**Product**
An enclosed, mobile, automated cell that leak-tests one cast housing at a time.

**Who and why**
- Small foundries and machining shops that test housings under water today and miss small leaks.
- The operator loads and unloads by hand from the front.

**Part under test**
- Aluminium cup, 84 mm outside diameter, 120 mm high, 0.5 kg. It stands open end up at any angle; its flat rim is 5 mm wide.

**Targets**
- Find a leak of 1 cm³/min at 2 bar, in a 10 s reading.
- Part-specific inserts of up to 3 kg may hang on the sealing tool.
- The loaded part's base sits 650 to 900 mm above the floor.
- Tool changes: a clear opening from above of at least 450 x 330 mm, and access from one side.
- No guard swings into the operator's aisle. Guards move with less than 30 N.
- A failed part must be confirmed in a reject container before the next cycle.

**Limits**
- At most 1.1 m wide, 1.2 m deep and 2.2 m high, guards shut, with everything that sticks out.
- At most 160 kg; one person rolls it on a flat floor.
- Supplies: 230 V single phase, 120 W; compressed air at 6 bar.
- Dusty indoor production hall.

**Safety**
- Guards stay locked during a test (ISO 14119); emergency stop to ISO 13850.
- After a stop or loss of air, nothing presses and nothing drops.

**Business**
- 10 cells a year.
- Build cost: 15,000 euros.
- We are a small special-machine builder. There is no money for dedicated dies or moulds, and two fitters build each cell.

## Design

**What the rim asks for**

The housing's rim runs from 74 to 84 mm diameter, so a 75 x 3 O-ring, 81 mm outside, fits on it. At 2 bar the test air lifts the seal with π/4 x 81² x 0.2 = 1,030 N. I use a soft ring, 50 Shore A, squeezed 0.7 mm in a 2.3 mm deep seat. I estimate up to 560 N for that squeeze, still to be tested. Together that is 1,590 N.

A 50 mm cylinder at 6 bar gives 1,178 N, which is too little. A 63 mm one gives 3,117 mm² x 0.6 = 1,870 N. With a tenth off for friction and the 15 kg of the moving head added, about 1,830 N reaches the rim. An electric press axis would also do it, but it needs a motor, a screw and a servo drive, and the hall already has air. The 15,000 euros decide for the cylinder.

The squeeze must not depend on casting height, so the sealing bell has a hard land that bears on the rim outside the ring. If no part is there, two clamp collars on the columns land 3 mm lower.

**Where the force goes**

The obvious layout hangs the cylinder over the part. Head down, the bridge with the reference volume on top already reaches 1,015 mm. Joint, extended rod, rod lock and barrel add 38 + 95 + 35 + 149 mm and end at 1,332 mm, above a lid at 1,312 mm, before any gantry. It would also fill the opening needed for tool changes.

So the cylinder hangs under the deck and pulls the head down. Its rod pushes a steel yoke, and two hardened 20 mm columns, 200 mm apart, pull the bridge. The reaction runs through part, nest, tooling plate and deck back into the cylinder, and the guard frame carries none of it. The yoke sees 935 N x 100 mm at its middle; across 29 x 20 mm beside the hole that is 48 MPa, or about 96 at the hole's edge. S235 of this thickness yields at 225 MPa and bears about 200 in pulsing bending.

Two identical aluminium guide plates, one on each end of the barrel, hold the four bronze bushes, 169 mm apart in height. All seats of a plate are bored in one set-up. The line of columns is turned 30° from the front, and the yoke still passes 22 mm behind the front panel.

The stroke is 95 mm. With the head up, the bell hangs 50 mm over the rim. The part must rise 30 mm out of its pocket, so 20 mm remain. A rod lock that grips without air stops the head falling: it holds 1,000 N, against 177 N for head and inserts.

The nest is turned acetal with a round pocket, so the cup goes in at any angle. A fibre sensor under the floor sees only a base that is fully down. A small guided cylinder (20 mm bore, 188 N) pushes a padded jaw through a window and holds the cup against the nest's front wall.

For the leak I compare the part with a sealed volume in the dome above the bridge. A filler in the cup brings its air down to about 330 cm³, like the dome's. One cm³/min for 10 s is 0.167 cm³, or 0.167/330 x 101,325 = 51 Pa. Without the filler it would be about 35 Pa.

**Getting in without taking the aisle**

A hinged front door would swing at the operator. A door that rises would stand about 1.77 m high when open, between the operator and the lid opening. So the door slides down 505 mm in the front posts' own slots, and the front rails and lower panel are set back behind it. Open, its edge stands at 760 mm, level with the seated part's base. The lid slides 355 mm back under the roof. The right wall is a hinged pane for service.

The door weighs about 5.0 kg, or 49 N, which is over the 30 N allowed. Two 2.5 kg steel counterweights on cords balance it. They run on rods in the rear cabinet, walled off from the wiring.

Three solenoid locks hold the front and side doors. Two hooks on the shut front door stand in windows of the lid's nose, so the front lock holds the lid as well. The side pane is frameless and bows under load, so milled guides keep its keepers on the bolts.

**Frame, skin and cabinet**

I use slotted 45 mm aluminium profile, sawn and joined with central bolts. Its section is about 747 mm², or 2.0 kg/m. Steel tube of 45 x 45 x 3 weighs 4.0 kg/m, and over 15 m that adds 30 kg, which on my cautious estimate of 143 kg breaks the mass limit. Tube would also need separate door tracks.

The wiring plate is 600 mm high and the bay under the deck only 465 mm, so the electrics go elsewhere. A cabinet on the right would make the cell 1,127 mm wide and block the service door. It goes behind the frame, with a sealed door against dust. The air units sit in the open rear bay, parted from the drive by a partition.

With ten cells a year, no shape may need its own die. Outer panels, roof and cabinet are laser-cut aluminium, folded where needed. The two headers over the top rails are brushed stainless. Clear panes are routed polycarbonate with 7.5 mm holes for M6, so they can grow without stress. The lid's bent nose is PET. Deck, guide plates and keepers are milled or routed 6061, and the tooling plate is routed phenolic laminate; sliding shoes and pulleys are acetal. Cylinders, valves, locks, hinges, casters and controls are bought.

**Hoses, wires and order of build**

Tubes and leads from the clamp, the part sensors and the test valve drop through two deck grommets. The head's two test tubes hang in slack loops that follow the stroke. Button box wiring runs outside the mast into the cabinet's left wall.

The fitters bolt the frame and fit the inner panels, while the station is built on its deck at the bench. The lower guide plate is tightened once the columns run freely, and only then does the rod lock go on, because it covers those screws. The station comes in through the open front and is lowered into place. Air panel, cabinet, door, lid, outer panels and roof follow. The cabinet first hangs on two started screws, so one fitter can align it. For a tool change, the bell comes off with four screws and a push-in tube, and the nest with two screws and its fibre.

**Against the brief**

- Leak of 1 cm³/min in 10 s: 51 Pa calculated, at 0.25 Pa a count. Temperature drift is to be tested: at 3 bar absolute, 0.05 K between part and dome gives as much, so it must set the settling time.
- Sealing at 2 bar: needs about 5.2 bar of supply. That is a thin margin under 6 bar, so a pressure switch voids any test below 5.5 bar. To be tested.
- Inserts of 3 kg: met, 177 N on a 1,000 N lock.
- Part base: met, 760 mm, between 650 and 900.
- Opening from above: met at lid height, 507 x 380 mm against 450 x 330, between the locks and from the frame's open front to the lid's nose. Side access: met, 660 x 575 mm between posts and rails.
- Aisle: met; the front door's handle stands 40 mm proud, open or shut.
- Guard force: the door balances on paper; friction of all three guards is to be tested.
- Rejects: two bins, one with a sensor under its floor; the sequence is to be tested.
- Size: met, 926 mm wide over bin and swivelled caster, 1,031 mm deep over handle and hinges, 1,942 mm high, against 1,100, 1,200 and 2,200.
- Mass: estimated at 125 kg; a more cautious sum by groups gives 143 kg. Both pass; the first cell is to be weighed. Rocking on two diagonal casters, 160 kg puts about 80 kg on each, over the rated 75, and 143 kg about 72. Over 150 kg, it needs stronger casters.
- Rolling by one person: to be tested.
- Supplies: met; 2.8 A at 24 V is 67 W, or 84 W from the mains even at 80% efficiency, under the 120 W allowed.
- Dust: the cabinet door's seal is to be tested. The cabinet's 11 mm cord holes are open, so the weight covers need sealed edges, not in the model yet.
- Locking, emergency stop and loss of air: the stop circuit vents the cylinders and the rod lock holds the head. To be validated against both standards.
- 15,000 euros: not costed; the parts list must be priced before release. The air cylinder, stock profile and die-free sheet parts serve it.

Two more points stay open. The side pane gives an estimated 0.2 mm per newton at its edges, still to be tested. I chose it for a clear view, but a 100 N pull would bow an edge out by 20 mm, so its edges need stiffeners. The display's centre is at 1,868 mm, high for a short operator, though the emergency stop is at 1,600 mm; I must ask the buyer whether to lower it.

design.py (build123d, millimetres) builds the pieces and their assembly, and ends with product, the parts list, where each made piece names the folder of its shop programs. Its other words: bodies: what moves as one, the first standing still; joins: how the copies of a body hold; joints: a tree, each at 0 in the pose drawn; stops: copies that meet at the end of a range; couples: gears, screws, belts and cables; cables: drawn only; order: each copy with the way it comes from, and how far; show: about six seconds of the product at work; yearly: how many are made in a year; spec: the ratings, loads, sizes and flows of such a product; drives: what moves each axis; tools: tool points with their payload; tolerances: datums, sizes and fits that matter, by piece. Part 1 of 4:

FILE: design.py
"""Enclosed leak test cell: a pull-down sealing head and a part clamp behind sliding guards, on a mobile profile frame."""
import math
from collections import defaultdict
from contextlib import contextmanager

from build123d import *


# Slotted profile 45 x 45, slot 10, core for M12
PROFILE, PROFILE_R, SLOT_W, SLOT_LIP, SLOT_DEPTH, CAVITY_W, CORE_D = 45, 3, 10.2, 4.5, 14, 21, 10.2
HALF = PROFILE / 2
VOID, VOID_AT, ACCESS_D, CORE_THREAD = 8, 16.5, 9, 30
PITCH = {4: 0.7, 5: 0.8, 6: 1, 8: 1.25, 9.7: 0.907, 10: 1.5, 12: 1.75, 13.2: 1.337, 20: 1.5, 22: 1}
TAP_DRILL = {4: 3.3, 5: 4.2, 6: 5, 8: 6.8, 9.7: 8.8, 12: CORE_D, 20: 18.5}
CLEAR = {4: 4.5, 5: 5.5, 6: 6.6, 8: 9, 10: 11, 12: 13}
PORT, MAIN_PORT = 9.7, 13.2  # G1/8 and G1/4
M6_HEAD_D, M8_HEAD_D, M8_HEAD_H = 11, 15, 8.5
WASHER_T, WASHER_SEAT_D, WASHER_SEAT_H, LOCK_WASHER_T = 1.6, 18, 10, 0.7
DEVICE_HOLE, GLAND_HOLE, GROMMET_HOLE, M6_CLINCH, M5_CLINCH, M4_CLINCH = 22.3, 20.5, 28, 8.7, 6.4, 5.4
NOTCH_W, NOTCH_REACH = 3.2, 24.1 - DEVICE_HOLE / 2  # key notch to IEC 60947-5-1
SHEET, PANEL_T, BRACKET_T = 1.5, 2, 3

# Frame
WIDTH, DEPTH, LENGTH, HEIGHT = 650, 750, 960, 1370
FOOT_Z, BASE_Z, RAIL_Z, TOP_Z = 105, 142.5, 652.5, 1272.5
OUT_X, POST_X, IN_X = WIDTH / 2, WIDTH / 2 - HALF, WIDTH / 2 - PROFILE
REAR_Y, FRONT_RAIL_Y, DIVIDER_Y = DEPTH - HALF, PROFILE + HALF, 367.5
BEARER_Y, TOP_RAIL_END = 550, 920
EAVE_Z, TRACK_Z = TOP_Z - HALF, TOP_Z + HALF
BAY_LOW, BAY_HIGH = BASE_Z + HALF, RAIL_Z - HALF
GUSSET, GUSSET_T, GUSSET_HOLE = 42, 6, 26
WHEEL_D, WHEEL_W, TRAIL, CASTER_TURN, END_PLATE_T = 75, 24, 24, -53, 3

# Deck and tooling plate
DECK_T, DECK_FRONT, DECK_NOTCH_X, INNER_W = 15, 32, 248, 2 * IN_X - 2
DECK_LOW = RAIL_Z + HALF
DECK_Z = DECK_LOW + DECK_T
DECK_SCREWS = [(x, y) for y in (FRONT_RAIL_Y, REAR_Y) for x in (-220, -60, 220)] + [(-160, DIVIDER_Y), (-160, BEARER_Y)]
DECK_GROMMETS = [(121, 682), (165, 682)]
STATION_X, STATION_Y, STATION_TURN = 70, 185, 30
PLATE_W, PLATE_L, PLATE_T, PLATE_R, PLATE_Y = 380, 470, 20, 12, 315
PLATE_Z = DECK_Z + PLATE_T
PLATE_SCREWS = [(STATION_X + x, PLATE_Y + y) for x in (-150, 150) for y in (-200, 200)]
FENCE_W, FENCE_L, FENCE_T, FENCE_PITCH, FENCE_AT = 30, 390, 8, 340, (245, 345)
AMPLIFIER_AT, AMPLIFIER_PITCH, SENSOR_BOX_AT, SENSOR_BOX_PITCH = (205, 195), 64, (182, 385), 110
TEST_VALVE_AT, TEST_VALVE_PITCH, TEST_VALVE_W, TEST_VALVE_L, TEST_VALVE_H = (70, 615), 60, 80, 72, 35
COIL_PITCH, COIL_Z, COIL_L, ARMATURE_D, LEAK_SENSOR_Y, LEAK_SENSOR_H = 36, 19, 48, 8, 18, 16

# Head drive under the deck
CYLINDER_STROKE, BORE, BARREL, BARREL_PITCH, ROD_HOLE, PISTON_ROD = 100, 63, 77, 56.5, 35, 16
RESERVE, OVERTRAVEL = 5, 3  # on the workpiece, both pistons stand RESERVE short of their ends, and the collars OVERTRAVEL over the bushes
STROKE, BARREL_L = CYLINDER_STROKE - RESERVE, CYLINDER_STROKE + 49
ROD_LOCK_W, ROD_LOCK_H, ROD_LOCK_CIRCLE = 66, 35, 50
GUIDE_T, GUIDE_R, GUIDE_END_R, BUSH_SEAT, BUSH_FLANGE, BUSH_LIP = 20, 70, 22, 26, 32, 3
GUIDE_SCREWS = [(x, y) for x in (-62, 62) for y in (-22, 22)]
DOWEL_D, DOWELS = 10, [(0, -58), (0, 58)]
DOWEL_SEAT, KEY_HOLE = DOWEL_D - 0.03, 14
BARREL_SCREWS = [(x * BARREL_PITCH / 2, y * BARREL_PITCH / 2) for x in (-1, 1) for y in (-1, 1)]
BARREL_TOP = DECK_LOW - GUIDE_T
BARREL_LOW = BARREL_TOP - BARREL_L
ROD_LOCK_PORT_Z = BARREL_LOW - GUIDE_T - ROD_LOCK_H / 2
ROD_OUT, COUPLING_L, YOKE_W, YOKE_T = GUIDE_T + ROD_LOCK_H + 3 + STROKE, 38, 40, 20
JAM_NUT_H, ROD_SETTING = 5, 2  # the floating joint is screwed in or out until the collars land just before the piston
YOKE_Z = BARREL_LOW - ROD_OUT - JAM_NUT_H - ROD_SETTING - COUPLING_L

# Head
COLUMN_D, COLUMN_R, SPIGOT_L, FIT = 20, 100, 4, 0.04
COLUMN_THREAD, COLUMN_SEAT, COLUMN_LEAD = 20, COLUMN_D + FIT, 0.5  # the hard shaft keeps its ground size, so the seat takes the play
COLUMNS = [(-COLUMN_R, 0), (COLUMN_R, 0)]
BRIDGE_D, BRIDGE_T, BRIDGE_Z = 270, 20, 915
COLUMN_L = BRIDGE_Z - YOKE_Z + 2 * SPIGOT_L
DOME_D, DOME_H, DOME_FLANGE_D, DOME_FLANGE_T, DOME_CIRCLE = 120, 80, 210, 15, 170
DOME_BORE, DOME_TOP_T, DOME_PORTS = 78, 12, [(-22, 0), (22, 0)]
BELL_D, BELL_H = 160, 80
BELL_BORE, AIR_WAY, FEED_WAY, FEED_DROP, FEED_SEAT, FEED_FACE = 110, 10, 8, 16, 18, BELL_D / 2 - 1
MOUNT_D, MOUNT_CIRCLE = 25, 50  # tool mount: 25 H7 recess, four M6 on a 50 circle
RING_CORD, DOME_RING, BELL_RING, SEAL_RING, GROOVE_W, GROOVE_H = 3, 110, 66, 75, 4.2, 2.3  # O-rings
SEAL_D = SEAL_RING + 2 * RING_CORD
FILLER_D, FILLER_H, FILLER_NOSE, FILLER_GRIP = 72, 44, 4, 10
LIP_ROOT_D, LIP_D, LIP_DEPTHS = 70, SEAL_RING + 0.4, (1.8, 2.1)  # the filler's half dovetail

# Nest and workpiece
NEST_D, NEST_H = 100, 80
POCKET_H, NEST_SCREWS, NEST_GRIP, WINDOW_W, WINDOW_H = 30, [(-20, -20), (20, 20)], 30, 34, 22
PART_D, PART_H, PART_WALL = 84, 120, 5
POCKET_D, NEST_PLAY = PART_D + 0.4, 0.2
PART_Z = PLATE_Z + NEST_H - POCKET_H
BELL_LAND = BRIDGE_Z - PART_Z - PART_H
BELL_WEB = BELL_LAND - GROOVE_H
FIBRE_SEAT, FIBRE_WELL, FIBRE_WAY, FIBRE_H = NEST_H - POCKET_H - 8, 16, 7, 10

# Part clamp
CLAMP_STROKE, CLAMP_W, CLAMP_L, CLAMP_H, CLAMP_Y, CLAMP_RODS = 25, 83, 67, 36, 406, 54
CLAMP_SCREWS = [(x, y) for x in (-15.5, 15.5) for y in (-22, 22)]
RISER_H, RISER_SCREWS = 60, [(-28, 0), (28, 0)]
CLAMP_Z = PLATE_Z + RISER_H + CLAMP_H / 2
CLAMP_REACH = CLAMP_L / 2 + CLAMP_STROKE + 16
JAW_W, JAW_H, JAW_FOOT_W, JAW_FOOT_T, JAW_PITCH, PAD_T, PAD_SQUEEZE = 30, 25, 80, 8, 60, 5, 0.5
JAW_SCREW_H, PAD_H = 17, 20  # the pad pushes 9 below the rim of the nest, whose front wall is the fixed jaw
JAW_L = CLAMP_Y - CLAMP_REACH - STATION_Y - PART_D / 2 - PAD_T + PAD_SQUEEZE

# Sliding front door and lid
PANE_T, PANE_W, EDGE_BAR_D, HANDLE_PITCH, HANDLE_H = 8, 2 * IN_X - 4, 16, 120, 50
DOOR_LOW, DOOR_TOP, DOOR_TRAVEL, DOOR_HANDLE_Z = 610, 1257, 505, 1205
SHOE_T, SHOE_L, SHOE_IN, SHOE_SCREW_X, SHOE_PITCH, SHOE_TIP = 9.2, 40, 252, 264, 22, IN_X + 13
SHOE_BODY_T, SHOE_BODY_W = 16, 2 * (SHOE_SCREW_X - SHOE_IN)
DOOR_Y = HALF - SHOE_T / 2
DOOR_BAR_H, DOOR_BAR_T, DOOR_BAR_SCREWS = 60, 8, (-200, 0, 200)
LID_FRONT, LID_REAR, LID_TRAVEL, LID_HANDLE_Y, LID_SHOE_H = 77, 560, 355, 145, 17
RIB_W, RIB_H, TAG_D, TAG_H, TAG_SEAT = 9, 4, 10, 4, 5
GAP_BEND_Y, GAP_SLOPE, GAP_LEG, GAP_FLANGE, GAP_FLANGE_W, GAP_EAR = 88, 40, 82, 40, 2 * SHOE_IN - 8, 12
HOOK_X, HOOK_Z, HOOK_T, HOOK_FOOT, HOOK_H, HOOK_NOSE, HOOK_WINDOW, HOOK_FREE = 228, 1200, 12, 45, 88, (22, 34), (44, 69), 50
LID_Z = TRACK_Z + LID_SHOE_H
STOP_H, STOP_T, STOP_ARM, STOP_REACH, BUFFER_AT, BUFFER_D, BUFFER_H = 16, 8, (26, 47), 22, (36.5, -14.5), 15, 15
SHOE_END = STOP_H + BUFFER_H + SHOE_L / 2
DOOR_SHOES = (BAY_LOW + SHOE_END + DOOR_TRAVEL, 1080, EAVE_Z - SHOE_END)

# Door balance
CORD_X, CORD_R, PULLEY_D, PULLEY_W, PULLEY_H, AXLE_D = IN_X + 8.5, 24, 64, 8, 40, 10  # the header, close over the rims, keeps a slack cord in
PULLEY_YS = (HALF + CORD_R, 901)
CORD_D, CORD_GROOVE, CORD_HOLE, CORD_SLIT, CORD_WAY, HUB_D, PULLEY_END_PLAY = 2, 3, 4.2, 2.5, 11, 20, 0.3
AXLE_PLAY, AXLE_HEAD_D, AXLE_THREAD = 0.16, 14, 11
BRACKET_L, BRACKET_OUT, BRACKET_HOLES = 80, 15, (11, 31)
PULLEY_L = POST_X + BRACKET_OUT - CORD_X + PULLEY_W / 2
LID_SHOES = (PULLEY_YS[0] + (BRACKET_L + SHOE_L) / 2, PULLEY_YS[1] - (BRACKET_L + SHOE_L) / 2 - LID_TRAVEL)
WEIGHT_D, WEIGHT_H, WEIGHT_Z, WEIGHT_ROD_D, CORD_OFFSET = 65, 98, 400, 8, 12
WEIGHT_BORE, ROD_THREAD, TERMINAL_THREAD = WEIGHT_ROD_D + 0.5, 9, 12
DROP_Y = PULLEY_YS[1] + CORD_R
WEIGHT_Y = DROP_Y - CORD_OFFSET

# Side walls, hinges and guard locks
WALL_T, WALL_GAP, WALL_HOLE = 5, 3, 7.5
BLOCK_FACE, BLOCK_BACK, BLOCK_HOLE, BLOCK_FLOOR, BLOCK_INSET = 17, 9, 17, 5, 24
WALL_BLOCK_YS, WALL_BLOCK_Z, BUFFER_Y = (165, 585), 955, 214
HINGE_ZS, HINGE_L, HINGE_AXIS, HINGE_HOLE, HINGE_PITCH, HINGE_GRIP = (797, 1132), 46, 8, 24, 24, 5
HINGE_Y, SKIN_X = REAR_Y - HINGE_HOLE, OUT_X + SHEET
LOCK_T, LOCK_H, LOCK_PITCH, BOLT_AT, BOLT_D, BOLT_OUT, BOLT_STROKE = 35, 90, 60, 35, 10, 16, 10
FRONT_LOCK_Z, SIDE_LOCK_ZS, KEEPER_PITCH, KEEPER_H, KEEPER_Y, KEEPER_T, KEEPER_THREAD = 1140, (1175, 790), 34, 50, 90, 12, 12
DOOR_KEEPER_T, KEEPER_SLOT, SIDE_KEEPER_H = 20, 16, 46
KEEPER_GUIDE_H, KEEPER_GUIDE_T, KEEPER_GUIDE_ENDS, KEEPER_BACK_PLAY, KEEPER_EDGE_PLAY = 80, 35, (-14, 34), 1, 1.5
KEEPER_WAY_W, KEEPER_WAY_DEPTH = SIDE_KEEPER_H + 2 * KEEPER_EDGE_PLAY, KEEPER_Y + KEEPER_T + KEEPER_BACK_PLAY - PROFILE - LOCK_T
SIDE_DOOR_X = SKIN_X - PANE_T
CATCH_AT, CATCH_W, CATCH_PITCH = (63, sum(SIDE_LOCK_ZS) / 2), 16, 44
STRIKE_T = SIDE_DOOR_X - POST_X - CATCH_W / 2

# Headers and roof
HEADER_H, HEADER_INNER_H, NOSE_R, NOSE_H = HEIGHT - EAVE_Z, HEIGHT - LID_Z - 1, 25, 85
MAST_Y, BIN_BAR_Y = 486, 295
HEADER_SCREWS = (68, MAST_Y, 904)
ROOF_FRONT, ROOF_REAR, ROOF_W, ROOF_LIP, LID_GAP, BEACON_Y = 540, 840, 2 * IN_X - 1, 20, 6, 916
LEDGE_Y, LEDGE_L, LEDGE_W, LEDGE_H, LEDGE_PITCH, LEDGE_DROP = 735, 380, 26, 35, 220, 25
ROOF_SCREW_IN, ROOF_SCREWS, HOOD_SCREWS = 14, (570, 680, 790), (900,)

# Lower panels
PANEL_SCREW_X, PANEL_LAP, PARTITION_GROMMET, PILOT_GROMMET, LEFT_GROMMET = 200, 12, (66, BARREL_LOW + 18), (-8, ROD_LOCK_PORT_Z), (430, 590)
TAB_X = IN_X - GUSSET - 2
CORNER_W, CORNER_PITCH, CORNER_Z = 55, 300, (BAY_LOW + BAY_HIGH) / 2
REAR_CORNER_Y = DIVIDER_Y + HALF + 3 * SHEET  # a third corner cover laps behind the partition
REAR_CORNER_SCREWS = [(REAR_CORNER_Y - HALF, CORNER_Z + side * CORNER_PITCH / 2) for side in (-1, 1)]
DECK_EARTH = (-130, 680)

# Cabinet
CABINET_LOW, CABINET_SCREWS, HANG_Z = 130, (160, 523, 853), 1187
HANG_DROP, HANG_SLOT, CABINET_PLAY = 4, 7, 0.6
CABINET_XS = (-OUT_X - CABINET_PLAY, OUT_X)
LEFT_WALL_X = CABINET_XS[0] - SHEET
CABINET_TOP = EAVE_Z - 0.5
END_ZS, END_FLANGE, END_GROMMET_Y = (133.5, 1225), 20, 925
COVER_Y, COVER_W, COVER_FLANGE, COVER_STUD, COVER_PITCH = 874, 74, 26, 14, 900
COVER_Z = (sum(END_ZS) + SHEET) / 2
HATCH_W, HATCH_H, HATCH_Z, HATCH_LAP, HATCH_PROUD, HATCH_HINGES, CAM_X = 470, 750, 795, 20, 15, (-250, 250), 202
CAM_HOLE, CAM_FLATS, CAM_GRIP = 22.5, 20.1, HATCH_PROUD + SHEET
HATCH_HINGE_X, HATCH_Y, SPACER_W = -HATCH_W / 2 - HATCH_LAP - 1.5, LENGTH + HATCH_PROUD, 30
INLET_AT, SHELL_STUD, HATCH_STUD, BULKHEAD_STUD = (-150, 210), (-60, 210), (-190, 470), (-60, 300)
INLET_W, INLET_H, INLET_D = 27.4, 31.4, 20  # cut-out and depth of a fused IEC 60320 C14 inlet
ISOLATOR_AT, CONDUIT_AT, DATA_AT = (815, 1000), (820, 1150), (820, 1195)  # on the left wall
BULKHEAD_SCREWS, BULKHEAD_GROMMETS = (200, 700, 1200), [(-245, 1200), (245, 1200), (66, 470), (165, 470), (238, 595), (DECK_EARTH[0], 470)]
BACKPLATE_W, BACKPLATE_H, BACKPLATE_Z, STANDOFF_H = 440, 600, 820, 12
STANDOFFS = [(x, BACKPLATE_Z + z) for x in (-205, 205) for z in (-285, 285)]
BACKPLATE_Y = DEPTH + STANDOFF_H + BRACKET_T
DIN_L, DIN_ZS, DUCT_ZS, DIN_SCREW_X, DUCT_W, DUCT_H = 340, (1020, 830, 640), (925, 735), 160, 40, 60
FUSE_X = 140

# Air panel in the open bay
AIR_X, AIR_FRONT, AIR_LOW, AIR_Z, AIR_SCREW_IN = 218, 430, 450, 500, 22
AIR_YS, MODULE_T, MODULE_HOLES = (465, 517, 571, 685), 40, [(-13, -18), (13, 18)]
MODULE_WS, JOINER_L, FITTING_L, KNOB_WINDOW = (40, 44, 44, 90), 10, 15, 70

# Button box, mast and reject bins
BOX_W, BOX_H, BOX_D, BOX_Z, BOX_TURN, BOX_RIM = 177, 420, 115, 1520, 30, 20
BOX_TERMINALS = (50, 210)
BOX_PLAY = 0.6  # room for the powder coat and the bends, between the box and its lid or foot
FOOT_W, FOOT_L, FOOT_T, FOOT_GRIP, FOOT_SEAT = BOX_W - 2 * SHEET - BOX_PLAY, 90, 20, 10, 22
FOOT_PITCH, FOOT_SCREW_H, FOOT_THREAD = 56, 13, 13
BOX_SCREWS, BOX_SCREW_IN, BOX_GLANDS, SOCKET_AT = (30, 390), 12, [(50, 68), (-65, 68)], (75, 32)
BUTTON_X, BUTTON_ROWS, DISPLAY_ROW = 35, (80, 168, 256), 348
BIN_L, BIN_W, BIN_H, BIN_BACK, BIN_HOLE_Y, BIN_HOLES, BIN_ZS = 190, 140, 85, 5, 40, (35, 65), (1178, 955)
BIN_BAR_W, BIN_BAR_T, REJECT_SENSOR_Z, REJECT_SENSOR_PITCH = 30, 10, 1070, 40
REJECT_SENSOR_L, REJECT_SENSOR_OUT, REJECT_SENSOR_ASIDE = 115, 20, 34
BIN_WINDOW = 20  # the sensor looks up through the floor at a failed part that is stood against the bin's back

X, Y, Z = Vector(1, 0, 0), Vector(0, 1, 0), Vector(0, 0, 1)
SIDES = (-1, 1)
CENTRE = [(0, 0)]
STANDING = (Align.CENTER, Align.CENTER, Align.MIN)


# ---------------------------------------------------------------- features

def block(xs, ys, zs, mode=Mode.ADD):
    """A box between two values of each coordinate."""
    with Locations((min(xs), min(ys), min(zs))):
        Box(*(abs(b - a) for a, b in (xs, ys, zs)), align=Align.MIN, mode=mode)


def about(size, middle=0):
    return middle - size / 2, middle + size / 2


def boss(d, start, end, spots=CENTRE, plane=Plane.XY, mode=Mode.ADD):
    """Cylinders square to a plane, between two heights over it."""
    with Locations(*[plane.location * Pos(u, v, min(start, end)) for u, v in spots]):
        Cylinder(d / 2, abs(end - start), align=STANDING, mode=mode)


def holes(d, start, end, spots=CENTRE, plane=Plane.XY):
    boss(d, start, end, spots, plane, Mode.SUBTRACT)


def blind_threads(d, mouth, end, spots=CENTRE, plane=Plane.XY):
    """Tapped holes, with the tap drill two and a half pitches deeper."""
    holes(d, mouth, end, spots, plane)
    holes(TAP_DRILL[d], mouth, end + math.copysign(2.5 * PITCH[d], end - mouth), spots, plane)


def device_holes(start, end, spots, plane=Plane.XY):
    """Holes for 22 mm panel devices, each with its key notch."""
    holes(DEVICE_HOLE, start, end, spots, plane)
    with Locations(*[plane.location * Pos(u, v, min(start, end)) for u, v in spots]):
        Box(NOTCH_W, NOTCH_REACH, abs(end - start), align=(Align.CENTER, Align.MIN, Align.MIN), mode=Mode.SUBTRACT)


def outline(points, plane=Plane.XY, radius=0):
    with BuildSketch(plane) as sketch:
        Polygon(*points, align=None)
        if radius:
            fillet(sketch.vertices(), radius)
    return sketch.sketch


def slab(xs, ys, zs, radius):
    """A plate with round corners."""
    corners = [(xs[0], ys[0]), (xs[1], ys[0]), (xs[1], ys[1]), (xs[0], ys[1])]
    extrude(outline(corners, Plane.XY.offset(zs[0]), radius), zs[1] - zs[0], dir=Z)


def turned(*points):
    """A body of revolution about Z through (radius, height) points."""
    revolve(outline(points, Plane.XZ), Axis.Z)


def fold(start, end, out, height, t=SHEET, up=Z, radius=None):
    """A square flange on the edge start-end of a sheet's outer face; the inside radius is one thickness unless given."""
    outer, along = (radius or t) + t, Vector(end) - Vector(start)
    with BuildSketch(Plane(start, x_dir=out, z_dir=out.cross(up))) as section:
        with Locations((0, outer)):
            Circle(outer)
            Circle(outer - t, mode=Mode.SUBTRACT)
        Rectangle(outer, outer, align=Align.MIN, mode=Mode.INTERSECT)
        with Locations((outer - t, outer)):
            Rectangle(t, height - outer, align=Align.MIN)
    extrude(section.sketch, along.length, dir=along.normalized())


def tray(xs, ys, left=0, right=0, front=0, rear=0, t=SHEET, up=Z):
    """A sheet with its outer face on z = 0, outside sizes xs and ys, and flanges of these heights; the corners are relieved."""
    x0, x1 = xs[0] + 2 * t * bool(left), xs[1] - 2 * t * bool(right)
    y0, y1 = ys[0] + 2 * t * bool(front), ys[1] - 2 * t * bool(rear)
    block((x0, x1), (y0, y1), (0, t * up.Z))
    for x, out, height in ((x0, -X, left), (x1, X, right)):
        if height:
            fold((x, y0 + t / 2 * bool(front), 0), (x, y1 - t / 2 * bool(rear), 0), out, height, t, up)
    for y, out, height in ((y0, -Y, front), (y1, Y, rear)):
        if height:
            fold((x0 + t / 2 * bool(left), y, 0), (x1 - t / 2 * bool(right), y, 0), out, height, t, up)


def circle_of(d, count=4, first=45):
    return [(d / 2 * math.cos(a), d / 2 * math.sin(a)) for a in (math.radians(first + 360 * k / count) for k in range(count))]


def grid(xs, ys):
    return [(x, y) for x in xs for y in ys]


def shifted(spots, at):
    return [(x + at[0], y + at[1]) for x, y in spots]


def on_station(spots):
    """Places in the head's own axes, as places on the deck."""
    return shifted([tuple(Vector(*spot).rotate(Axis.Z, STATION_TURN))[:2] for spot in spots], (STATION_X, STATION_Y))


def pair(pitch, at=(0, 0)):
    return grid([at[0]], about(pitch, at[1]))


# ---------------------------------------------------------------- frame

def profile_section():
    lip, floor = HALF - SLOT_LIP, HALF - SLOT_DEPTH
    flank = [(HALF, SLOT_W / 2), (lip, SLOT_W / 2), (lip, CAVITY_W / 2), (floor + 3.5, CAVITY_W / 2), (floor, CAVITY_W / 2 - 3.5)]
    with BuildSketch() as section:
        RectangleRounded(PROFILE, PROFILE, PROFILE_R)
        with PolarLocations(0, 4):
            Polygon(*flank, *[(x, -y) for x, y in reversed(flank)], align=None, mode=Mode.SUBTRACT)
        with GridLocations(2 * VOID_AT, 2 * VOID_AT, 2, 2):
            Rectangle(VOID, VOID, mode=Mode.SUBTRACT)
        Circle(CORE_D / 2, mode=Mode.SUBTRACT)
    return section.sketch


def profile(length, tapped=(True, True), across_x=(), across_y=(), d=ACCESS_D):
    """A length of profile along Z, its core tapped at the ends, with cross holes at these heights."""
    extrude(profile_section(), length)
    if tapped[0]:
        holes(12, 0, CORE_THREAD)
    if tapped[1]:
        holes(12, length - CORE_THREAD, length)
    for plane, heights in ((Plane.YZ, across_x), (Plane.XZ, across_y)):
        if heights:
            holes(d, -HALF, HALF, grid([0], heights), plane)


def make_front_post():
    with BuildPart() as post:
        profile(TRACK_Z - FOOT_Z, (True, False), across_y=[z - FOOT_Z for z in (BASE_Z, RAIL_Z, TOP_Z)])
    return post.part


def make_rear_post():
    levels = [z - FOOT_Z for z in (BASE_Z, RAIL_Z)]
    with BuildPart() as post:
        profile(EAVE_Z - FOOT_Z, across_x=levels, across_y=levels)
    return post.part


def make_side_rail():
    with BuildPart() as rail:
        profile(DEPTH - 2 * PROFILE, across_x=[DIVIDER_Y - PROFILE, BEARER_Y - PROFILE], across_y=[DIVIDER_Y - PROFILE])
    return rail.part


def make_top_rail():
    with BuildPart() as rail:
        profile(TOP_RAIL_END - PROFILE, (True, False), [REAR_Y - PROFILE], [REAR_Y - PROFILE])
    return rail.part


def make_cross_rail():
    with BuildPart() as rail:
        profile(2 * IN_X)
    return rail.part


def make_divider():
    with BuildPart() as divider:
        profile(BAY_HIGH - BAY_LOW)
    return divider.part


def make_mast():
    with BuildPart() as mast:
        profile(BOX_Z - BAY_HIGH, (False, True), [RAIL_Z - BAY_HIGH, TOP_Z - BAY_HIGH], d=CLEAR[6])
    return mast.part


def make_shim():
    """Makes up the header's thickness at the deck rail"""
    with BuildPart() as shim:
        slab(about(BIN_BAR_W), about(BIN_BAR_W), (0, SHEET), 2)
        holes(CLEAR[6], 0, SHEET)
    return shim.part


def make_bin_bar():
    tapped = [BIN_ZS[0] + z for z in BIN_HOLES] + list(about(REJECT_SENSOR_PITCH, REJECT_SENSOR_Z))
    with BuildPart() as bar:
        block(about(BIN_BAR_W), (-BIN_BAR_W / 2, TOP_Z - RAIL_Z + BIN_BAR_W / 2), (0, BIN_BAR_T))
        holes(CLEAR[6], 0, BIN_BAR_T, [(0, 0), (0, TOP_Z - RAIL_Z)])
        holes(6, 0, BIN_BAR_T, [(0, z - RAIL_Z) for z in tapped])
    return bar.part


# ---------------------------------------------------------------- test station

def make_deck():
    right = [(DECK_NOTCH_X, DECK_FRONT), (DECK_NOTCH_X, PROFILE + 5), (INNER_W / 2, PROFILE + 5), (INNER_W / 2, DEPTH - 2)]
    with BuildPart() as deck:
        extrude(outline(right + [(-x, y) for x, y in reversed(right)], radius=8), DECK_T)
        sunk = DECK_SCREWS + on_station(GUIDE_SCREWS)
        holes(CLEAR[8], 0, DECK_T, sunk)
        holes(M8_HEAD_D, DECK_T - M8_HEAD_H, DECK_T, sunk)
        holes(BUSH_FLANGE + 2, 0, DECK_T, on_station(COLUMNS))
        holes(GROMMET_HOLE, 0, DECK_T, DECK_GROMMETS)
        holes(DOWEL_SEAT, 0, DECK_T, on_station(DOWELS))
        holes(KEY_HOLE, 0, DECK_T, on_station(BARREL_SCREWS))  # with the nest off, the cylinder's screws come out here
        holes(8, 0, DECK_T, PLATE_SCREWS)
        holes(6, 0, DECK_T, [DECK_EARTH])
        holes(5, 0, DECK_T, grid(about(TEST_VALVE_PITCH, TEST_VALVE_AT[0]), TEST_VALVE_AT[1:]))
    return deck.part


def make_tooling_plate():
    riser_screws = shifted(RISER_SCREWS, (STATION_X, CLAMP_Y))
    with BuildPart() as plate:
        slab(about(PLATE_W, STATION_X), about(PLATE_L, PLATE_Y), (0, PLATE_T), PLATE_R)
        holes(CLEAR[8], 0, PLATE_T, PLATE_SCREWS + riser_screws)
        holes(WASHER_SEAT_D, PLATE_T - WASHER_SEAT_H, PLATE_T, PLATE_SCREWS)
        holes(WASHER_SEAT_D, 0, WASHER_SEAT_H, riser_screws)
        holes(COLUMN_D + 2, 0, PLATE_T, on_station(COLUMNS))
        holes(MOUNT_D, 0, PLATE_T, on_station(CENTRE))
        holes(DOWEL_D, 0, PLATE_T, on_station(DOWELS))
        holes(KEY_HOLE, 0, PLATE_T, on_station(BARREL_SCREWS))
        holes(6, 0, PLATE_T, shifted(NEST_SCREWS, (STATION_X, STATION_Y)) + pair(FENCE_PITCH, FENCE_AT)
              + pair(AMPLIFIER_PITCH, AMPLIFIER_AT) + pair(SENSOR_BOX_PITCH, SENSOR_BOX_AT))
    return plate.part


def make_cable_fence():
    with BuildPart() as fence:
        slab(about(FENCE_W), about(FENCE_L), (0, FENCE_T), 5)
        holes(CLEAR[6], 0, FENCE_T, pair(FENCE_PITCH))
    return fence.part


def make_guide_plate():
    """One on each end of the head cylinder; the lower one is tightened once the columns run in its bushes"""
    lean = math.acos((GUIDE_R - GUIDE_END_R) / COLUMN_R)
    flank = [(COLUMN_R + GUIDE_END_R * math.cos(lean), GUIDE_END_R * math.sin(lean)), (GUIDE_R * math.cos(lean), GUIDE_R * math.sin(lean))]
    upper = flank + [(-x, y) for x, y in reversed(flank)]
    with BuildPart() as plate:
        with BuildSketch():
            Polygon(*upper, *[(-x, -y) for x, y in upper], align=None)
            Circle(GUIDE_R)
            with Locations(*COLUMNS):
                Circle(GUIDE_END_R)
        extrude(amount=GUIDE_T)
        holes(ROD_HOLE, 0, GUIDE_T)
        holes(BUSH_SEAT, 0, GUIDE_T, COLUMNS)
        holes(CLEAR[8], 0, GUIDE_T, BARREL_SCREWS)
        holes(M8_HEAD_D, GUIDE_T - M8_HEAD_H, GUIDE_T, BARREL_SCREWS)
        holes(8, 0, GUIDE_T, GUIDE_SCREWS)
        holes(6, 0, GUIDE_T, circle_of(ROD_LOCK_CIRCLE))
        holes(DOWEL_D, 0, GUIDE_T, DOWELS[:1])
        with BuildSketch(), Locations(DOWELS[1]):
            SlotOverall(DOWEL_D + 2, DOWEL_D, rotation=90)  # the second dowel only clocks the plate
        extrude(amount=GUIDE_T, mode=Mode.SUBTRACT)
    return plate.part


def make_yoke():
    """Joins the columns' lower ends to the piston rod"""
    with BuildPart() as yoke:
        slab(about(2 * COLUMN_R + YOKE_W - 4), about(YOKE_W), (-YOKE_T, 0), 15)
        holes(CLEAR[10], -YOKE_T, 0)
        holes(CLEAR[8], -YOKE_T, 0, COLUMNS)
        holes(COLUMN_SEAT, -SPIGOT_L, 0, COLUMNS)
        holes(M8_HEAD_D, -YOKE_T, M8_HEAD_H - YOKE_T, COLUMNS)
    return yoke.part


def make_column():
    """A length of hardened and ground shaft, tapped in its soft core."""
    with BuildPart() as column:
        boss(COLUMN_D, 0, COLUMN_L)
        chamfer(column.edges().filter_by(GeomType.CIRCLE), COLUMN_LEAD)
        blind_threads(8, 0, COLUMN_THREAD)
        blind_threads(8, COLUMN_L, COLUMN_L - COLUMN_THREAD)
    return column.part


def ring_groove(bore, start, end):
    """The face groove of an O-ring of this bore."""
    with BuildSketch(Plane.XY.offset(start)) as groove:
        Circle(bore / 2 + RING_CORD)
        Circle(bore / 2 + RING_CORD - GROOVE_W, mode=Mode.SUBTRACT)
    extrude(groove.sketch, end - start, mode=Mode.SUBTRACT)


def make_bridge():
    with BuildPart() as bridge:
        boss(BRIDGE_D, 0, BRIDGE_T)
        chamfer(bridge.edges().filter_by(GeomType.CIRCLE), 1)
        holes(MOUNT_D, 0, SPIGOT_L + 0.5)
        holes(COLUMN_SEAT, 0, SPIGOT_L, COLUMNS)
        holes(CLEAR[8], 0, BRIDGE_T, COLUMNS)
        holes(M8_HEAD_D, BRIDGE_T - M8_HEAD_H, BRIDGE_T, COLUMNS)
        holes(8, 0, BRIDGE_T, circle_of(DOME_CIRCLE))
        blind_threads(6, 0, 13.5, circle_of(MOUNT_CIRCLE))
        ring_groove(BELL_RING, 0, GROOVE_H)
        ring_groove(DOME_RING, BRIDGE_T - GROOVE_H, BRIDGE_T)
    return bridge.part


def make_dome():
    """The tight reference volume, 330 cm3 like the air round the filler; its port and the pressure transducer (both G1/8) are on top."""
    r, flange, ceiling = DOME_D / 2, DOME_FLANGE_D / 2, DOME_H - DOME_TOP_T
    with BuildPart() as dome:
        turned((DOME_BORE / 2, 0), (flange, 0), (flange, DOME_FLANGE_T - 1), (flange - 1, DOME_FLANGE_T), (r, DOME_FLANGE_T),
               (r, DOME_H - 4), (r - 4, DOME_H), (0, DOME_H), (0, ceiling), (DOME_BORE / 2, ceiling))
        holes(CLEAR[8], 0, DOME_FLANGE_T, circle_of(DOME_CIRCLE))
        holes(M8_HEAD_D, DOME_FLANGE_T - M8_HEAD_H, DOME_FLANGE_T, circle_of(DOME_CIRCLE))
        holes(PORT, ceiling, DOME_H, DOME_PORTS)
    return dome.part


def make_bell():
    """The exchangeable tool. Its land bears on the workpiece's rim, so the face seal is squeezed 0.7 whatever the workpiece's height.

    The seal (nitrile, 50 Shore A) takes up to 560 N and 2 bar lifts with 1030 N, against 1830 N from cylinder and weight after friction."""
    r, spigot = BELL_D / 2, (MOUNT_D - FIT) / 2
    feed = [(-FEED_DROP, 0)]
    with BuildPart() as bell:
        turned((0, SPIGOT_L), (spigot - 0.5, SPIGOT_L), (spigot, SPIGOT_L - 0.5), (spigot, 0), (r, 0), (r, 3 - BELL_H), (r - 3, -BELL_H),
               (BELL_BORE / 2 + 3, -BELL_H), (BELL_BORE / 2, 3 - BELL_H), (BELL_BORE / 2, -BELL_LAND), (SEAL_D / 2, -BELL_LAND),
               (SEAL_D / 2, -BELL_WEB), (0, -BELL_WEB))
        holes(AIR_WAY, -BELL_WEB, SPIGOT_L)
        holes(MOUNT_D, -BELL_WEB, SPIGOT_L + 0.5 - BELL_WEB)
        holes(CLEAR[6], -BELL_WEB, 0, circle_of(MOUNT_CIRCLE))
        holes(FEED_SEAT, FEED_FACE, r, feed, Plane.ZX)
        blind_threads(PORT, FEED_FACE, FEED_FACE - 8, feed, Plane.ZX)
        holes(FEED_WAY, 0, FEED_FACE, feed, Plane.ZX)
    return bell.part


def make_filler():
    """Takes a third of the air out of the workpiece, and its lip keeps the face seal in the bell"""
    r, spigot, (shallow, deep) = FILLER_D / 2, (MOUNT_D - NEST_PLAY) / 2, LIP_DEPTHS
    with BuildPart() as filler:
        turned((0, SPIGOT_L), (spigot - 0.5, SPIGOT_L), (spigot, SPIGOT_L - 0.5), (spigot, 0), (LIP_ROOT_D / 2, 0), (LIP_D / 2, -shallow),
               (LIP_D / 2, -deep), (r, -deep), (r, FILLER_NOSE - FILLER_H), (r - FILLER_NOSE, -FILLER_H), (0, -FILLER_H))
        holes(AIR_WAY, -FILLER_H, SPIGOT_L)
        holes(CLEAR[6], -FILLER_H, 0, circle_of(MOUNT_CIRCLE))
        holes(M6_HEAD_D, -FILLER_H, -FILLER_GRIP, circle_of(MOUNT_CIRCLE))
    return filler.part


def make_nest():
    """The round workpiece seats at any angle; the fibre under the middle of the floor sees only a base that is down on it."""
    r, spigot, pocket, floor = NEST_D / 2, (MOUNT_D - NEST_PLAY) / 2, POCKET_D / 2, NEST_H - POCKET_H
    with BuildPart() as nest:
        turned((0, -SPIGOT_L), (spigot - 0.5, -SPIGOT_L), (spigot, 0.5 - SPIGOT_L), (spigot, 0), (r, 0), (r, NEST_H - 1), (r - 1, NEST_H),
               (pocket + 2, NEST_H), (pocket, NEST_H - 2), (pocket, floor), (0, floor))
        block(about(WINDOW_W), (0, r), (NEST_H - WINDOW_H, NEST_H), Mode.SUBTRACT)
        holes(CLEAR[6], 0, floor, NEST_SCREWS)
        holes(M6_HEAD_D, NEST_GRIP, floor, NEST_SCREWS)
        holes(FIBRE_WELL, -SPIGOT_L, FIBRE_SEAT)
        holes(6, FIBRE_SEAT, floor)
        holes(FIBRE_WAY, 0, r, [(0, FIBRE_H)], Plane.YZ)
    return nest.part


def make_riser():
    with BuildPart() as riser:
        slab(about(CLAMP_W), about(CLAMP_L), (0, RISER_H), 3)
        blind_threads(5, RISER_H, RISER_H - 11, CLAMP_SCREWS)
        blind_threads(8, 0, 16, RISER_SCREWS)
    return riser.part


def make_clamp_pusher():
    right = [(JAW_FOOT_W / 2, 0), (JAW_FOOT_W / 2, JAW_FOOT_T), (JAW_W / 2, JAW_FOOT_T), (JAW_W / 2, JAW_L)]
    with BuildPart() as pusher:
        with BuildSketch() as plan:
            Polygon(*right, *[(-x, y) for x, y in reversed(right)], align=None)
            fillet(plan.vertices().group_by(Axis.Y)[1].sort_by(Axis.X)[1:3], 7)
        extrude(amount=JAW_H)
        holes(CLEAR[6], -JAW_FOOT_T, 0, grid(about(JAW_PITCH), [JAW_SCREW_H]), Plane.XZ)
    return pusher.part


def make_clamp_pad():
    with BuildPart() as pad:
        slab(about(JAW_W), about(PAD_H), (0, PAD_T), 3)
    return pad.part


# ---------------------------------------------------------------- guards

DOOR_SHOE_SCREWS = [(side * SHOE_SCREW_X, z) for side in SIDES for shoe in DOOR_SHOES for z in about(SHOE_PITCH, shoe)]
DOOR_KEEPER_SCREWS = pair(KEEPER_PITCH, (BOLT_AT - POST_X, FRONT_LOCK_Z))
DOOR_HANDLE_SCREWS, DOOR_FOOT_SCREWS = grid(about(HANDLE_PITCH), [DOOR_HANDLE_Z]), grid(DOOR_BAR_SCREWS, [DOOR_LOW + DOOR_BAR_H / 2])
LID_SHOE_SCREWS = [(side * SHOE_SCREW_X, y) for side in SIDES for shoe in LID_SHOES for y in about(SHOE_PITCH, shoe)]
GAP_SCREWS = grid((-225, -75, 75, 225), [GAP_BEND_Y + 24])
HOOK_SCREWS = grid(about(2 * HOOK_X), about(SHOE_PITCH, HOOK_Z + HOOK_FOOT / 2))
SIDE_KEEPER_SCREWS = [spot for z in SIDE_LOCK_ZS for spot in pair(KEEPER_PITCH, (KEEPER_Y + KEEPER_T / 2, z))]
LID_HANDLE_SCREWS = grid(about(HANDLE_PITCH), [LID_HANDLE_Y])
HINGE_SCREW_ZS = [z for hinge in HINGE_ZS for z in about(HINGE_PITCH, hinge)]
WALL_YS, WALL_ZS = (PROFILE + WALL_GAP, DEPTH - PROFILE - WALL_GAP), (DECK_LOW + WALL_GAP, EAVE_Z - WALL_GAP)


def bay_blocks(rear):
    """Panel blocks of a lower side panel: (y, z, the way the block stands)."""
    return [(y, z, up) for y in (PROFILE + BLOCK_INSET, rear - BLOCK_INSET) for z, up in ((BAY_LOW, Z), (BAY_HIGH, -Z))]


WALL_BLOCKS = [(y, z, up) for y in WALL_BLOCK_YS for z, up in ((DECK_LOW, Z), (EAVE_Z, -Z))] + [(PROFILE, WALL_BLOCK_Z, Y), (DEPTH - PROFILE, WALL_BLOCK_Z, -Y)]
RIGHT_BLOCKS, LEFT_BLOCKS = bay_blocks(DIVIDER_Y - HALF), bay_blocks(DEPTH - PROFILE)


def block_screws(blocks):
    return [(y + up.Y * BLOCK_HOLE, z + up.Z * BLOCK_HOLE) for y, z, up in blocks]


def make_front_pane():
    with BuildPart() as pane:
        slab(about(PANE_W), (DOOR_LOW, DOOR_TOP), (0, PANE_T), 2)
        holes(WALL_HOLE, 0, PANE_T, DOOR_SHOE_SCREWS + DOOR_KEEPER_SCREWS + DOOR_HANDLE_SCREWS + DOOR_FOOT_SCREWS + HOOK_SCREWS)
    return pane.part


def make_lid_pane():
    with BuildPart() as pane:
        slab(about(PANE_W), (LID_FRONT, LID_REAR), (0, PANE_T), 2)
        holes(WALL_HOLE, 0, PANE_T, LID_SHOE_SCREWS + LID_HANDLE_SCREWS + GAP_SCREWS)
    return pane.part


def make_gap_pane():
    """The lid's clear nose. It closes the gap between the edge bars, and the shut door's hooks stand in its windows"""
    down = (-Y).rotate(Axis.X, GAP_SLOPE)
    leg = Plane((0, 0, 0), x_dir=X, z_dir=X.cross(down))
    tip, knee = down * GAP_LEG, WALL_T * math.tan(math.radians(GAP_SLOPE / 2))
    under = tip + leg.z_dir * WALL_T
    with BuildPart() as pane:
        with BuildSketch(Plane.YZ) as section:
            Polygon((0, 0), (tip.Y, tip.Z), (under.Y, under.Z), (knee, -WALL_T), (GAP_FLANGE, -WALL_T), (GAP_FLANGE, 0), align=None)
            fillet(section.vertices().sort_by_distance((0, 0, 0))[0], 2 * WALL_T)
            fillet(section.vertices().sort_by_distance((knee, -WALL_T, 0))[0], WALL_T)
        extrude(amount=PANE_W / 2, both=True)
        with Locations(leg):
            for side in SIDES:
                block((side * GAP_FLANGE_W / 2, side * PANE_W), (-GAP_LEG, GAP_EAR), (-1, GAP_LEG), Mode.SUBTRACT)
                block(about(HOOK_T + 6, side * HOOK_X), HOOK_WINDOW, (-1, WALL_T + 1), Mode.SUBTRACT)
        holes(WALL_HOLE, -WALL_T, 0, shifted(GAP_SCREWS, (0, -GAP_BEND_Y)))
    return pane.part


def make_lid_hook():
    """Rises with the front door through the gap pane, so that the door's lock holds the lid too"""
    near, far = HOOK_NOSE
    corners = [(0, 0), (far, 0), (far, HOOK_H), (near + 5, HOOK_H), (near, HOOK_H - 10), (near, HOOK_FOOT), (0, HOOK_FOOT)]
    with BuildPart() as hook:
        with BuildSketch() as plan:
            Polygon(*corners, align=None)
            fillet(plan.vertices().sort_by_distance((near, HOOK_FOOT, 0))[0], 7)
            fillet(plan.vertices().group_by(Axis.Y)[-1], 3)
        extrude(amount=HOOK_T / 2, both=True)
        blind_threads(6, 0, KEEPER_THREAD, grid(about(SHOE_PITCH, HOOK_FOOT / 2), [0]), Plane.YZ)
    return hook.part


def make_side_door_pane():
    """Frameless; on two hinges and two locks, its corners give 0.1 mm and its edges 0.2 mm for each newton."""
    with BuildPart() as pane:
        slab(WALL_YS, WALL_ZS, (0, PANE_T), 3)
        holes(WALL_HOLE, 0, PANE_T, grid([HINGE_Y - HINGE_HOLE], HINGE_SCREW_ZS) + SIDE_KEEPER_SCREWS + [CATCH_AT])
    return pane.part


def make_left_pane():
    with BuildPart() as pane:
        slab(WALL_YS, WALL_ZS, (0, WALL_T), 3)
        holes(WALL_HOLE, 0, WALL_T, block_screws(WALL_BLOCKS))
    return pane.part


def make_edge_bar():
    """A round edge trim, bonded over the leading edge of a pane."""
    with BuildPart() as bar:
        with BuildSketch():
            Circle(EDGE_BAR_D / 2)
            Rectangle(EDGE_BAR_D, PANE_T + 0.2, align=(Align.MAX, Align.CENTER), mode=Mode.SUBTRACT)
            with Locations((-5.5, 0)):
                Rectangle(EDGE_BAR_D, EDGE_BAR_D, align=(Align.MAX, Align.CENTER), mode=Mode.SUBTRACT)
        extrude(amount=PANE_W / 2, both=True)
    return bar.part


def make_door_bar():
    with BuildPart() as bar:
        block(about(PANE_W), about(DOOR_BAR_H), (0, DOOR_BAR_T))
        holes(6, 0, DOOR_BAR_T, grid(DOOR_BAR_SCREWS, [0]))
    return bar.part


def make_door_shoe():
    """Its tongue runs in the post's slot 10; the made-up balance cord is laid in through the slit."""
    back = SHOE_BODY_T - SHOE_T / 2
    with BuildPart() as shoe:
        slab((SHOE_IN - SHOE_SCREW_X, SHOE_TIP - SHOE_SCREW_X), about(SHOE_L), about(SHOE_T), 2)
        slab(about(SHOE_BODY_W), about(SHOE_L), (0, back), 2)
        block((0, SHOE_BODY_W / 2), about(SHOE_L), (0, back))
        holes(6, -SHOE_T / 2, back, pair(SHOE_PITCH))
        holes(CORD_HOLE, *about(SHOE_L), [(CORD_X - SHOE_SCREW_X, 0)], Plane.XZ)
        block(about(CORD_SLIT, CORD_X - SHOE_SCREW_X), about(SHOE_L), (0, SHOE_T), Mode.SUBTRACT)
    return shoe.part


def make_lid_shoe():
    """It slides on the top rail with a rib in its slot 10"""
    rib = POST_X - SHOE_SCREW_X
    with BuildPart() as shoe:
        slab((SHOE_IN - SHOE_SCREW_X, rib + 13), about(SHOE_L), (0, LID_SHOE_H), 2)
        block(about(RIB_W, rib), about(SHOE_L), (-RIB_H, 0))
        holes(6, 0, LID_SHOE_H, pair(SHOE_PITCH) + CENTRE)
        holes(TAG_D + 1, 0, TAG_SEAT)
    return shoe.part


def make_door_keeper():
    """Its slot takes the bolt with the door 3 high or low."""
    with BuildPart() as keeper:
        slab(about(21), about(KEEPER_H), (0, DOOR_KEEPER_T), 2)
        with BuildSketch():
            SlotOverall(KEEPER_SLOT, BOLT_D + 2, rotation=90)
        extrude(amount=DOOR_KEEPER_T, mode=Mode.SUBTRACT)
        holes(6, 0, DOOR_KEEPER_T, pair(KEEPER_PITCH))
    return keeper.part


def make_side_keeper():
    reach = SIDE_DOOR_X - POST_X + BOLT_AT
    with BuildPart() as keeper:
        slab((0, reach + 13), about(SIDE_KEEPER_H), (0, KEEPER_T), 2)
        holes(BOLT_D + 2, 0, KEEPER_T, [(reach, 0)])
        holes(6, 0, KEEPER_T, [(reach, -KEEPER_PITCH / 2)])
        blind_threads(6, 0, KEEPER_THREAD, grid(about(KEEPER_PITCH), [KEEPER_T / 2]), Plane.YZ)
    return keeper.part


def make_keeper_guide():
    """Bridges a side lock and keeps the keeper on the bolt when the pane bows; the hinges are tightened with the keepers in"""
    floor = KEEPER_GUIDE_T - KEEPER_WAY_DEPTH
    with BuildPart() as guide:
        slab(about(KEEPER_GUIDE_H), KEEPER_GUIDE_ENDS, (0, floor), 2)
        for side in SIDES:
            slab(sorted((side * KEEPER_WAY_W / 2, side * KEEPER_GUIDE_H / 2)), KEEPER_GUIDE_ENDS, (floor, KEEPER_GUIDE_T), 2)
        holes(CLEAR[6], 0, KEEPER_GUIDE_T, grid(about(LOCK_PITCH), [0]))
    return guide.part


def make_door_stop():
    """Carries a rubber buffer on either face; its other face butts on a rail, so that the door cannot turn it about its screw"""
    near, far = STOP_ARM
    with BuildPart() as stop:
        with BuildSketch() as plan:
            Polygon((-11, 0), (near, 0), (near, -STOP_REACH), (far, -STOP_REACH), (far, STOP_T), (-11, STOP_T), align=None)
            fillet(plan.vertices().sort_by_distance((near, 0, 0))[0], 5)
        extrude(amount=STOP_H / 2, both=True)
        holes(4, *about(STOP_H), [BUFFER_AT])
        holes(CLEAR[6], 0, STOP_T, plane=Plane.ZX)
    return stop.part


def make_pulley_bracket():
    with BuildPart() as bracket:
        tray((-12, BRACKET_OUT + BRACKET_T), about(BRACKET_L), right=PULLEY_H + 11, t=BRACKET_T)
        holes(CLEAR[6], 0, BRACKET_T, [(0, side * y) for side in SIDES for y in BRACKET_HOLES])
        holes(CLEAR[6], BRACKET_OUT, BRACKET_OUT + BRACKET_T, [(0, PULLEY_H)], Plane.YZ)
    return bracket.part


def make_pulley():
    r, root, groove, length = PULLEY_D / 2, CORD_R - CORD_D / 2, about(CORD_GROOVE, PULLEY_W / 2), PULLEY_L - PULLEY_END_PLAY
    with BuildPart() as pulley:
        turned((0, 0), (r, 0), (r, groove[0]), (root, groove[0]), (root, groove[1]), (r, groove[1]), (r, PULLEY_W),
               (HUB_D / 2, PULLEY_W), (HUB_D / 2, length), (0, length))
        holes(AXLE_D, 0, PULLEY_L)
    return pulley.part


def make_pulley_axle():
    r, head = (AXLE_D - AXLE_PLAY) / 2, AXLE_HEAD_D / 2
    with BuildPart() as axle:
        turned((0, -2), (head, -2), (head, -0.5), (r, -0.5), (r, PULLEY_L - 0.4), (r - 0.4, PULLEY_L), (0, PULLEY_L))
        blind_threads(6, PULLEY_L, PULLEY_L - AXLE_THREAD)
    return axle.part


def make_counterweight():
    with BuildPart() as weight:
        boss(WEIGHT_D, 0, WEIGHT_H)
        chamfer(weight.edges().filter_by(GeomType.CIRCLE), 1)
        holes(WEIGHT_BORE, 0, WEIGHT_H)
        blind_threads(6, WEIGHT_H, WEIGHT_H - TERMINAL_THREAD, [(0, CORD_OFFSET)])
    return weight.part

def make_weight_rod():
    length = END_ZS[1] - END_ZS[0] - SHEET
    with BuildPart() as rod:
        boss(WEIGHT_ROD_D, 0, length)
        blind_threads(4, 0, ROD_THREAD)
        blind_threads(4, length, length - ROD_THREAD)
    return rod.part


# ---------------------------------------------------------------- headers, roof and panels

def header(screws):
    """The right header: a channel, open below, whose top rolls down over the post. x = 0 is the frame's outer face."""
    inner, outer, nose_y = 2 * SHEET - PROFILE, -SHEET, NOSE_R - SHEET
    start, end = nose_y + 4, LENGTH - 2 * SHEET
    block((inner, outer), (nose_y, end), (-SHEET, 0))
    block((inner - 1, outer + 1), (nose_y, nose_y + 2), (-SHEET, 0))
    fold((inner - 1, nose_y, 0), (outer + 1, nose_y, 0), -Y, NOSE_H, up=-Z, radius=NOSE_R - SHEET)
    fold((inner + 1, end, 0), (outer - 1, end, 0), Y, HEADER_H, up=-Z)
    for x, out, height in ((inner, -X, HEADER_INNER_H), (outer, X, HEADER_H)):
        fold((x, start, 0), (x, end - 1, 0), out, height, up=-Z)
        with BuildSketch(Plane.YZ.offset(x + out.X * SHEET)) as cheek:
            Polygon((0, -height), (start, -height), (start, -2 * SHEET), (0, -2 * SHEET), align=None)
            fillet(cheek.vertices().sort_by_distance((0, 0, 0))[0], nose_y)
        extrude(cheek.sketch, SHEET, dir=out)
    holes(CLEAR[6], 0, SHEET, grid(screws, [TOP_Z - HEIGHT]), Plane.YZ)
    holes(M6_CLINCH, -PROFILE, SHEET - PROFILE, grid(about(LEDGE_PITCH, LEDGE_Y), [-LEDGE_DROP]), Plane.YZ)


def make_right_header():
    with BuildPart() as right:
        header(HEADER_SCREWS)
    return right.part


def make_left_header():
    with BuildPart() as left:
        header(HEADER_SCREWS + (BIN_BAR_Y,))
        for y in (MAST_Y, BIN_BAR_Y):  # it lifts out from behind the slackened mast and bin bar
            block((0, SHEET), about(CLEAR[6], y), (-HEADER_H, TOP_Z - HEIGHT), Mode.SUBTRACT)
        mirror(about=Plane.YZ, mode=Mode.REPLACE)
    return left.part


def make_roof_ledge():
    """An angle on each header, to which roof and hood are screwed from above"""
    with BuildPart() as ledge:
        tray((-LEDGE_W, 0), about(LEDGE_L), right=LEDGE_H, up=-Z)
        holes(M6_CLINCH, -SHEET, 0, [(-ROOF_SCREW_IN, y - LEDGE_Y) for y in ROOF_SCREWS + HOOD_SCREWS])
        holes(WALL_HOLE, -SHEET, 0, grid(about(LEDGE_PITCH), [SHEET - LEDGE_DROP]), Plane.YZ)
    return ledge.part


def roof_screws(ys):
    return grid(about(2 * (IN_X - ROOF_SCREW_IN)), ys)


def roof_lip(y, out):
    """A stiffening flange between the two ledges."""
    x = IN_X - LEDGE_W - 2
    fold((-x, y, 0), (x, y, 0), out, ROOF_LIP, up=-Z)


def make_roof():
    root = ROOF_REAR - 2 * SHEET
    with BuildPart() as roof:
        tray(about(ROOF_W), (ROOF_FRONT, root), front=HEIGHT - LID_Z - PANE_T - LID_GAP, up=-Z)
        roof_lip(root, Y)
        holes(WALL_HOLE, -SHEET, 0, roof_screws(ROOF_SCREWS))
    return roof.part


def make_rear_hood():
    root = ROOF_REAR + 1 + 2 * SHEET
    with BuildPart() as hood:
        tray(about(ROOF_W), (root, LENGTH), rear=HEADER_H, up=-Z)
        roof_lip(root, -Y)
        holes(WALL_HOLE, -SHEET, 0, roof_screws(HOOD_SCREWS))
        device_holes(-SHEET, 0, [(0, BEACON_Y)])
    return hood.part


def make_corner_cover():
    """Closes the drive bay between a front post and the set-back front panel, and between left panel and partition."""
    height = BAY_HIGH - BAY_LOW - 2 * (SHEET + 1)
    with BuildPart() as cover:
        tray((0, CORNER_W), about(height - 2 * STOP_H), left=HALF + PANEL_LAP)
        block((STOP_T + 1, CORNER_W), about(height), (0, SHEET))
        holes(WALL_HOLE, 0, SHEET, grid(about(CORNER_PITCH), [HALF]), Plane.YZ)
    return cover.part


def make_front_panel():
    right = [(TAB_X, BASE_Z - PANEL_LAP), (TAB_X, BAY_LOW), (INNER_W / 2, BAY_LOW), (INNER_W / 2, BAY_HIGH), (TAB_X, BAY_HIGH), (TAB_X, RAIL_Z + PANEL_LAP)]
    with BuildPart() as panel:
        extrude(outline(right + [(-x, z) for x, z in reversed(right)], radius=2), PANEL_T)
        holes(CLEAR[6], 0, PANEL_T, grid(about(2 * PANEL_SCREW_X), (BASE_Z, RAIL_Z)))
    return panel.part


def make_right_panel():
    with BuildPart() as panel:
        slab((PROFILE + 1, DIVIDER_Y - HALF - 1), (BAY_LOW + 1, BAY_HIGH - 1), (0, PANEL_T), 2)
        holes(WALL_HOLE, 0, PANEL_T, block_screws(RIGHT_BLOCKS))
    return panel.part


def make_left_panel():
    """Closes the whole lower left side"""
    with BuildPart() as panel:
        slab((PROFILE + 1, DEPTH - PROFILE - 1), (BAY_LOW + 1, BAY_HIGH - 1), (0, PANEL_T), 2)
        holes(WALL_HOLE, 0, PANEL_T, block_screws(LEFT_BLOCKS))
        holes(CLEAR[6], 0, PANEL_T, REAR_CORNER_SCREWS)
        holes(GROMMET_HOLE, 0, PANEL_T, [LEFT_GROMMET])
    return panel.part


def make_partition():
    """Keeps hands in the open bay away from the yoke"""
    foot = BAY_LOW + SHEET
    with BuildPart() as partition:
        tray(about(INNER_W), (foot, RAIL_Z + PANEL_LAP), front=HALF + SHEET + PANEL_LAP)
        holes(WALL_HOLE, 0, SHEET, grid(about(2 * PANEL_SCREW_X), [RAIL_Z]))
        holes(WALL_HOLE, -foot - SHEET, -foot, grid(about(2 * PANEL_SCREW_X), [HALF + SHEET]), Plane.XZ)
        holes(GROMMET_HOLE, 0, SHEET, [PARTITION_GROMMET, PILOT_GROMMET])
    return partition.part


def make_shelf():
    """The floor of the open bay; it runs on under the head drive to keep hands out"""
    face = FRONT_RAIL_Y + HALF + PANEL_T
    root = face + 2 * SHEET
    with BuildPart() as shelf:
        slab(about(INNER_W), (root + 3, DEPTH - 2), (-SHEET, 0), 2)
        block(about(2 * TAB_X), (root, root + 3), (-SHEET, 0))
        fold((-TAB_X, root, 0), (TAB_X, root, 0), -Y, HALF + SHEET + PANEL_LAP, up=-Z)
        holes(WALL_HOLE, -SHEET, 0, grid(about(2 * PANEL_SCREW_X), (DIVIDER_Y, REAR_Y)))
        holes(WALL_HOLE, -face - SHEET, -face, grid(about(2 * PANEL_SCREW_X), [-HALF - SHEET]), Plane.XZ)
    return shelf.part


def make_air_panel():
    with BuildPart() as panel:
        tray((AIR_FRONT, DEPTH - 5), (AIR_LOW, BAY_HIGH), rear=AIR_SCREW_IN + PANEL_LAP, t=BRACKET_T, up=-Z)
        holes(CLEAR[6], -BAY_HIGH, BRACKET_T - BAY_HIGH, grid((BEARER_Y, REAR_Y), [-AIR_SCREW_IN]), Plane.XZ)
        holes(M5_CLINCH, -BRACKET_T, 0, [spot for y in AIR_YS for spot in shifted(MODULE_HOLES, (y, AIR_Z))])
        holes(KNOB_WINDOW, -BRACKET_T, 0, [(AIR_YS[1], AIR_Z + 65)])  # finger room behind the regulator's knob
    return panel.part


# ---------------------------------------------------------------- cabinet and button box

HATCH_SCREW_ZS = [z for hinge in HATCH_HINGES for z in about(HINGE_PITCH, HATCH_Z + hinge)]


def make_bulkhead():
    with BuildPart() as bulkhead:
        slab(about(WIDTH - 2), (CABINET_LOW, CABINET_TOP), (0, SHEET), 2)
        holes(WALL_HOLE, 0, SHEET, grid(about(2 * POST_X), BULKHEAD_SCREWS))
        holes(M6_CLINCH, 0, SHEET, STANDOFFS)
        holes(GROMMET_HOLE, 0, SHEET, BULKHEAD_GROMMETS)
        holes(6, 0, SHEET, [BULKHEAD_STUD])
    return bulkhead.part
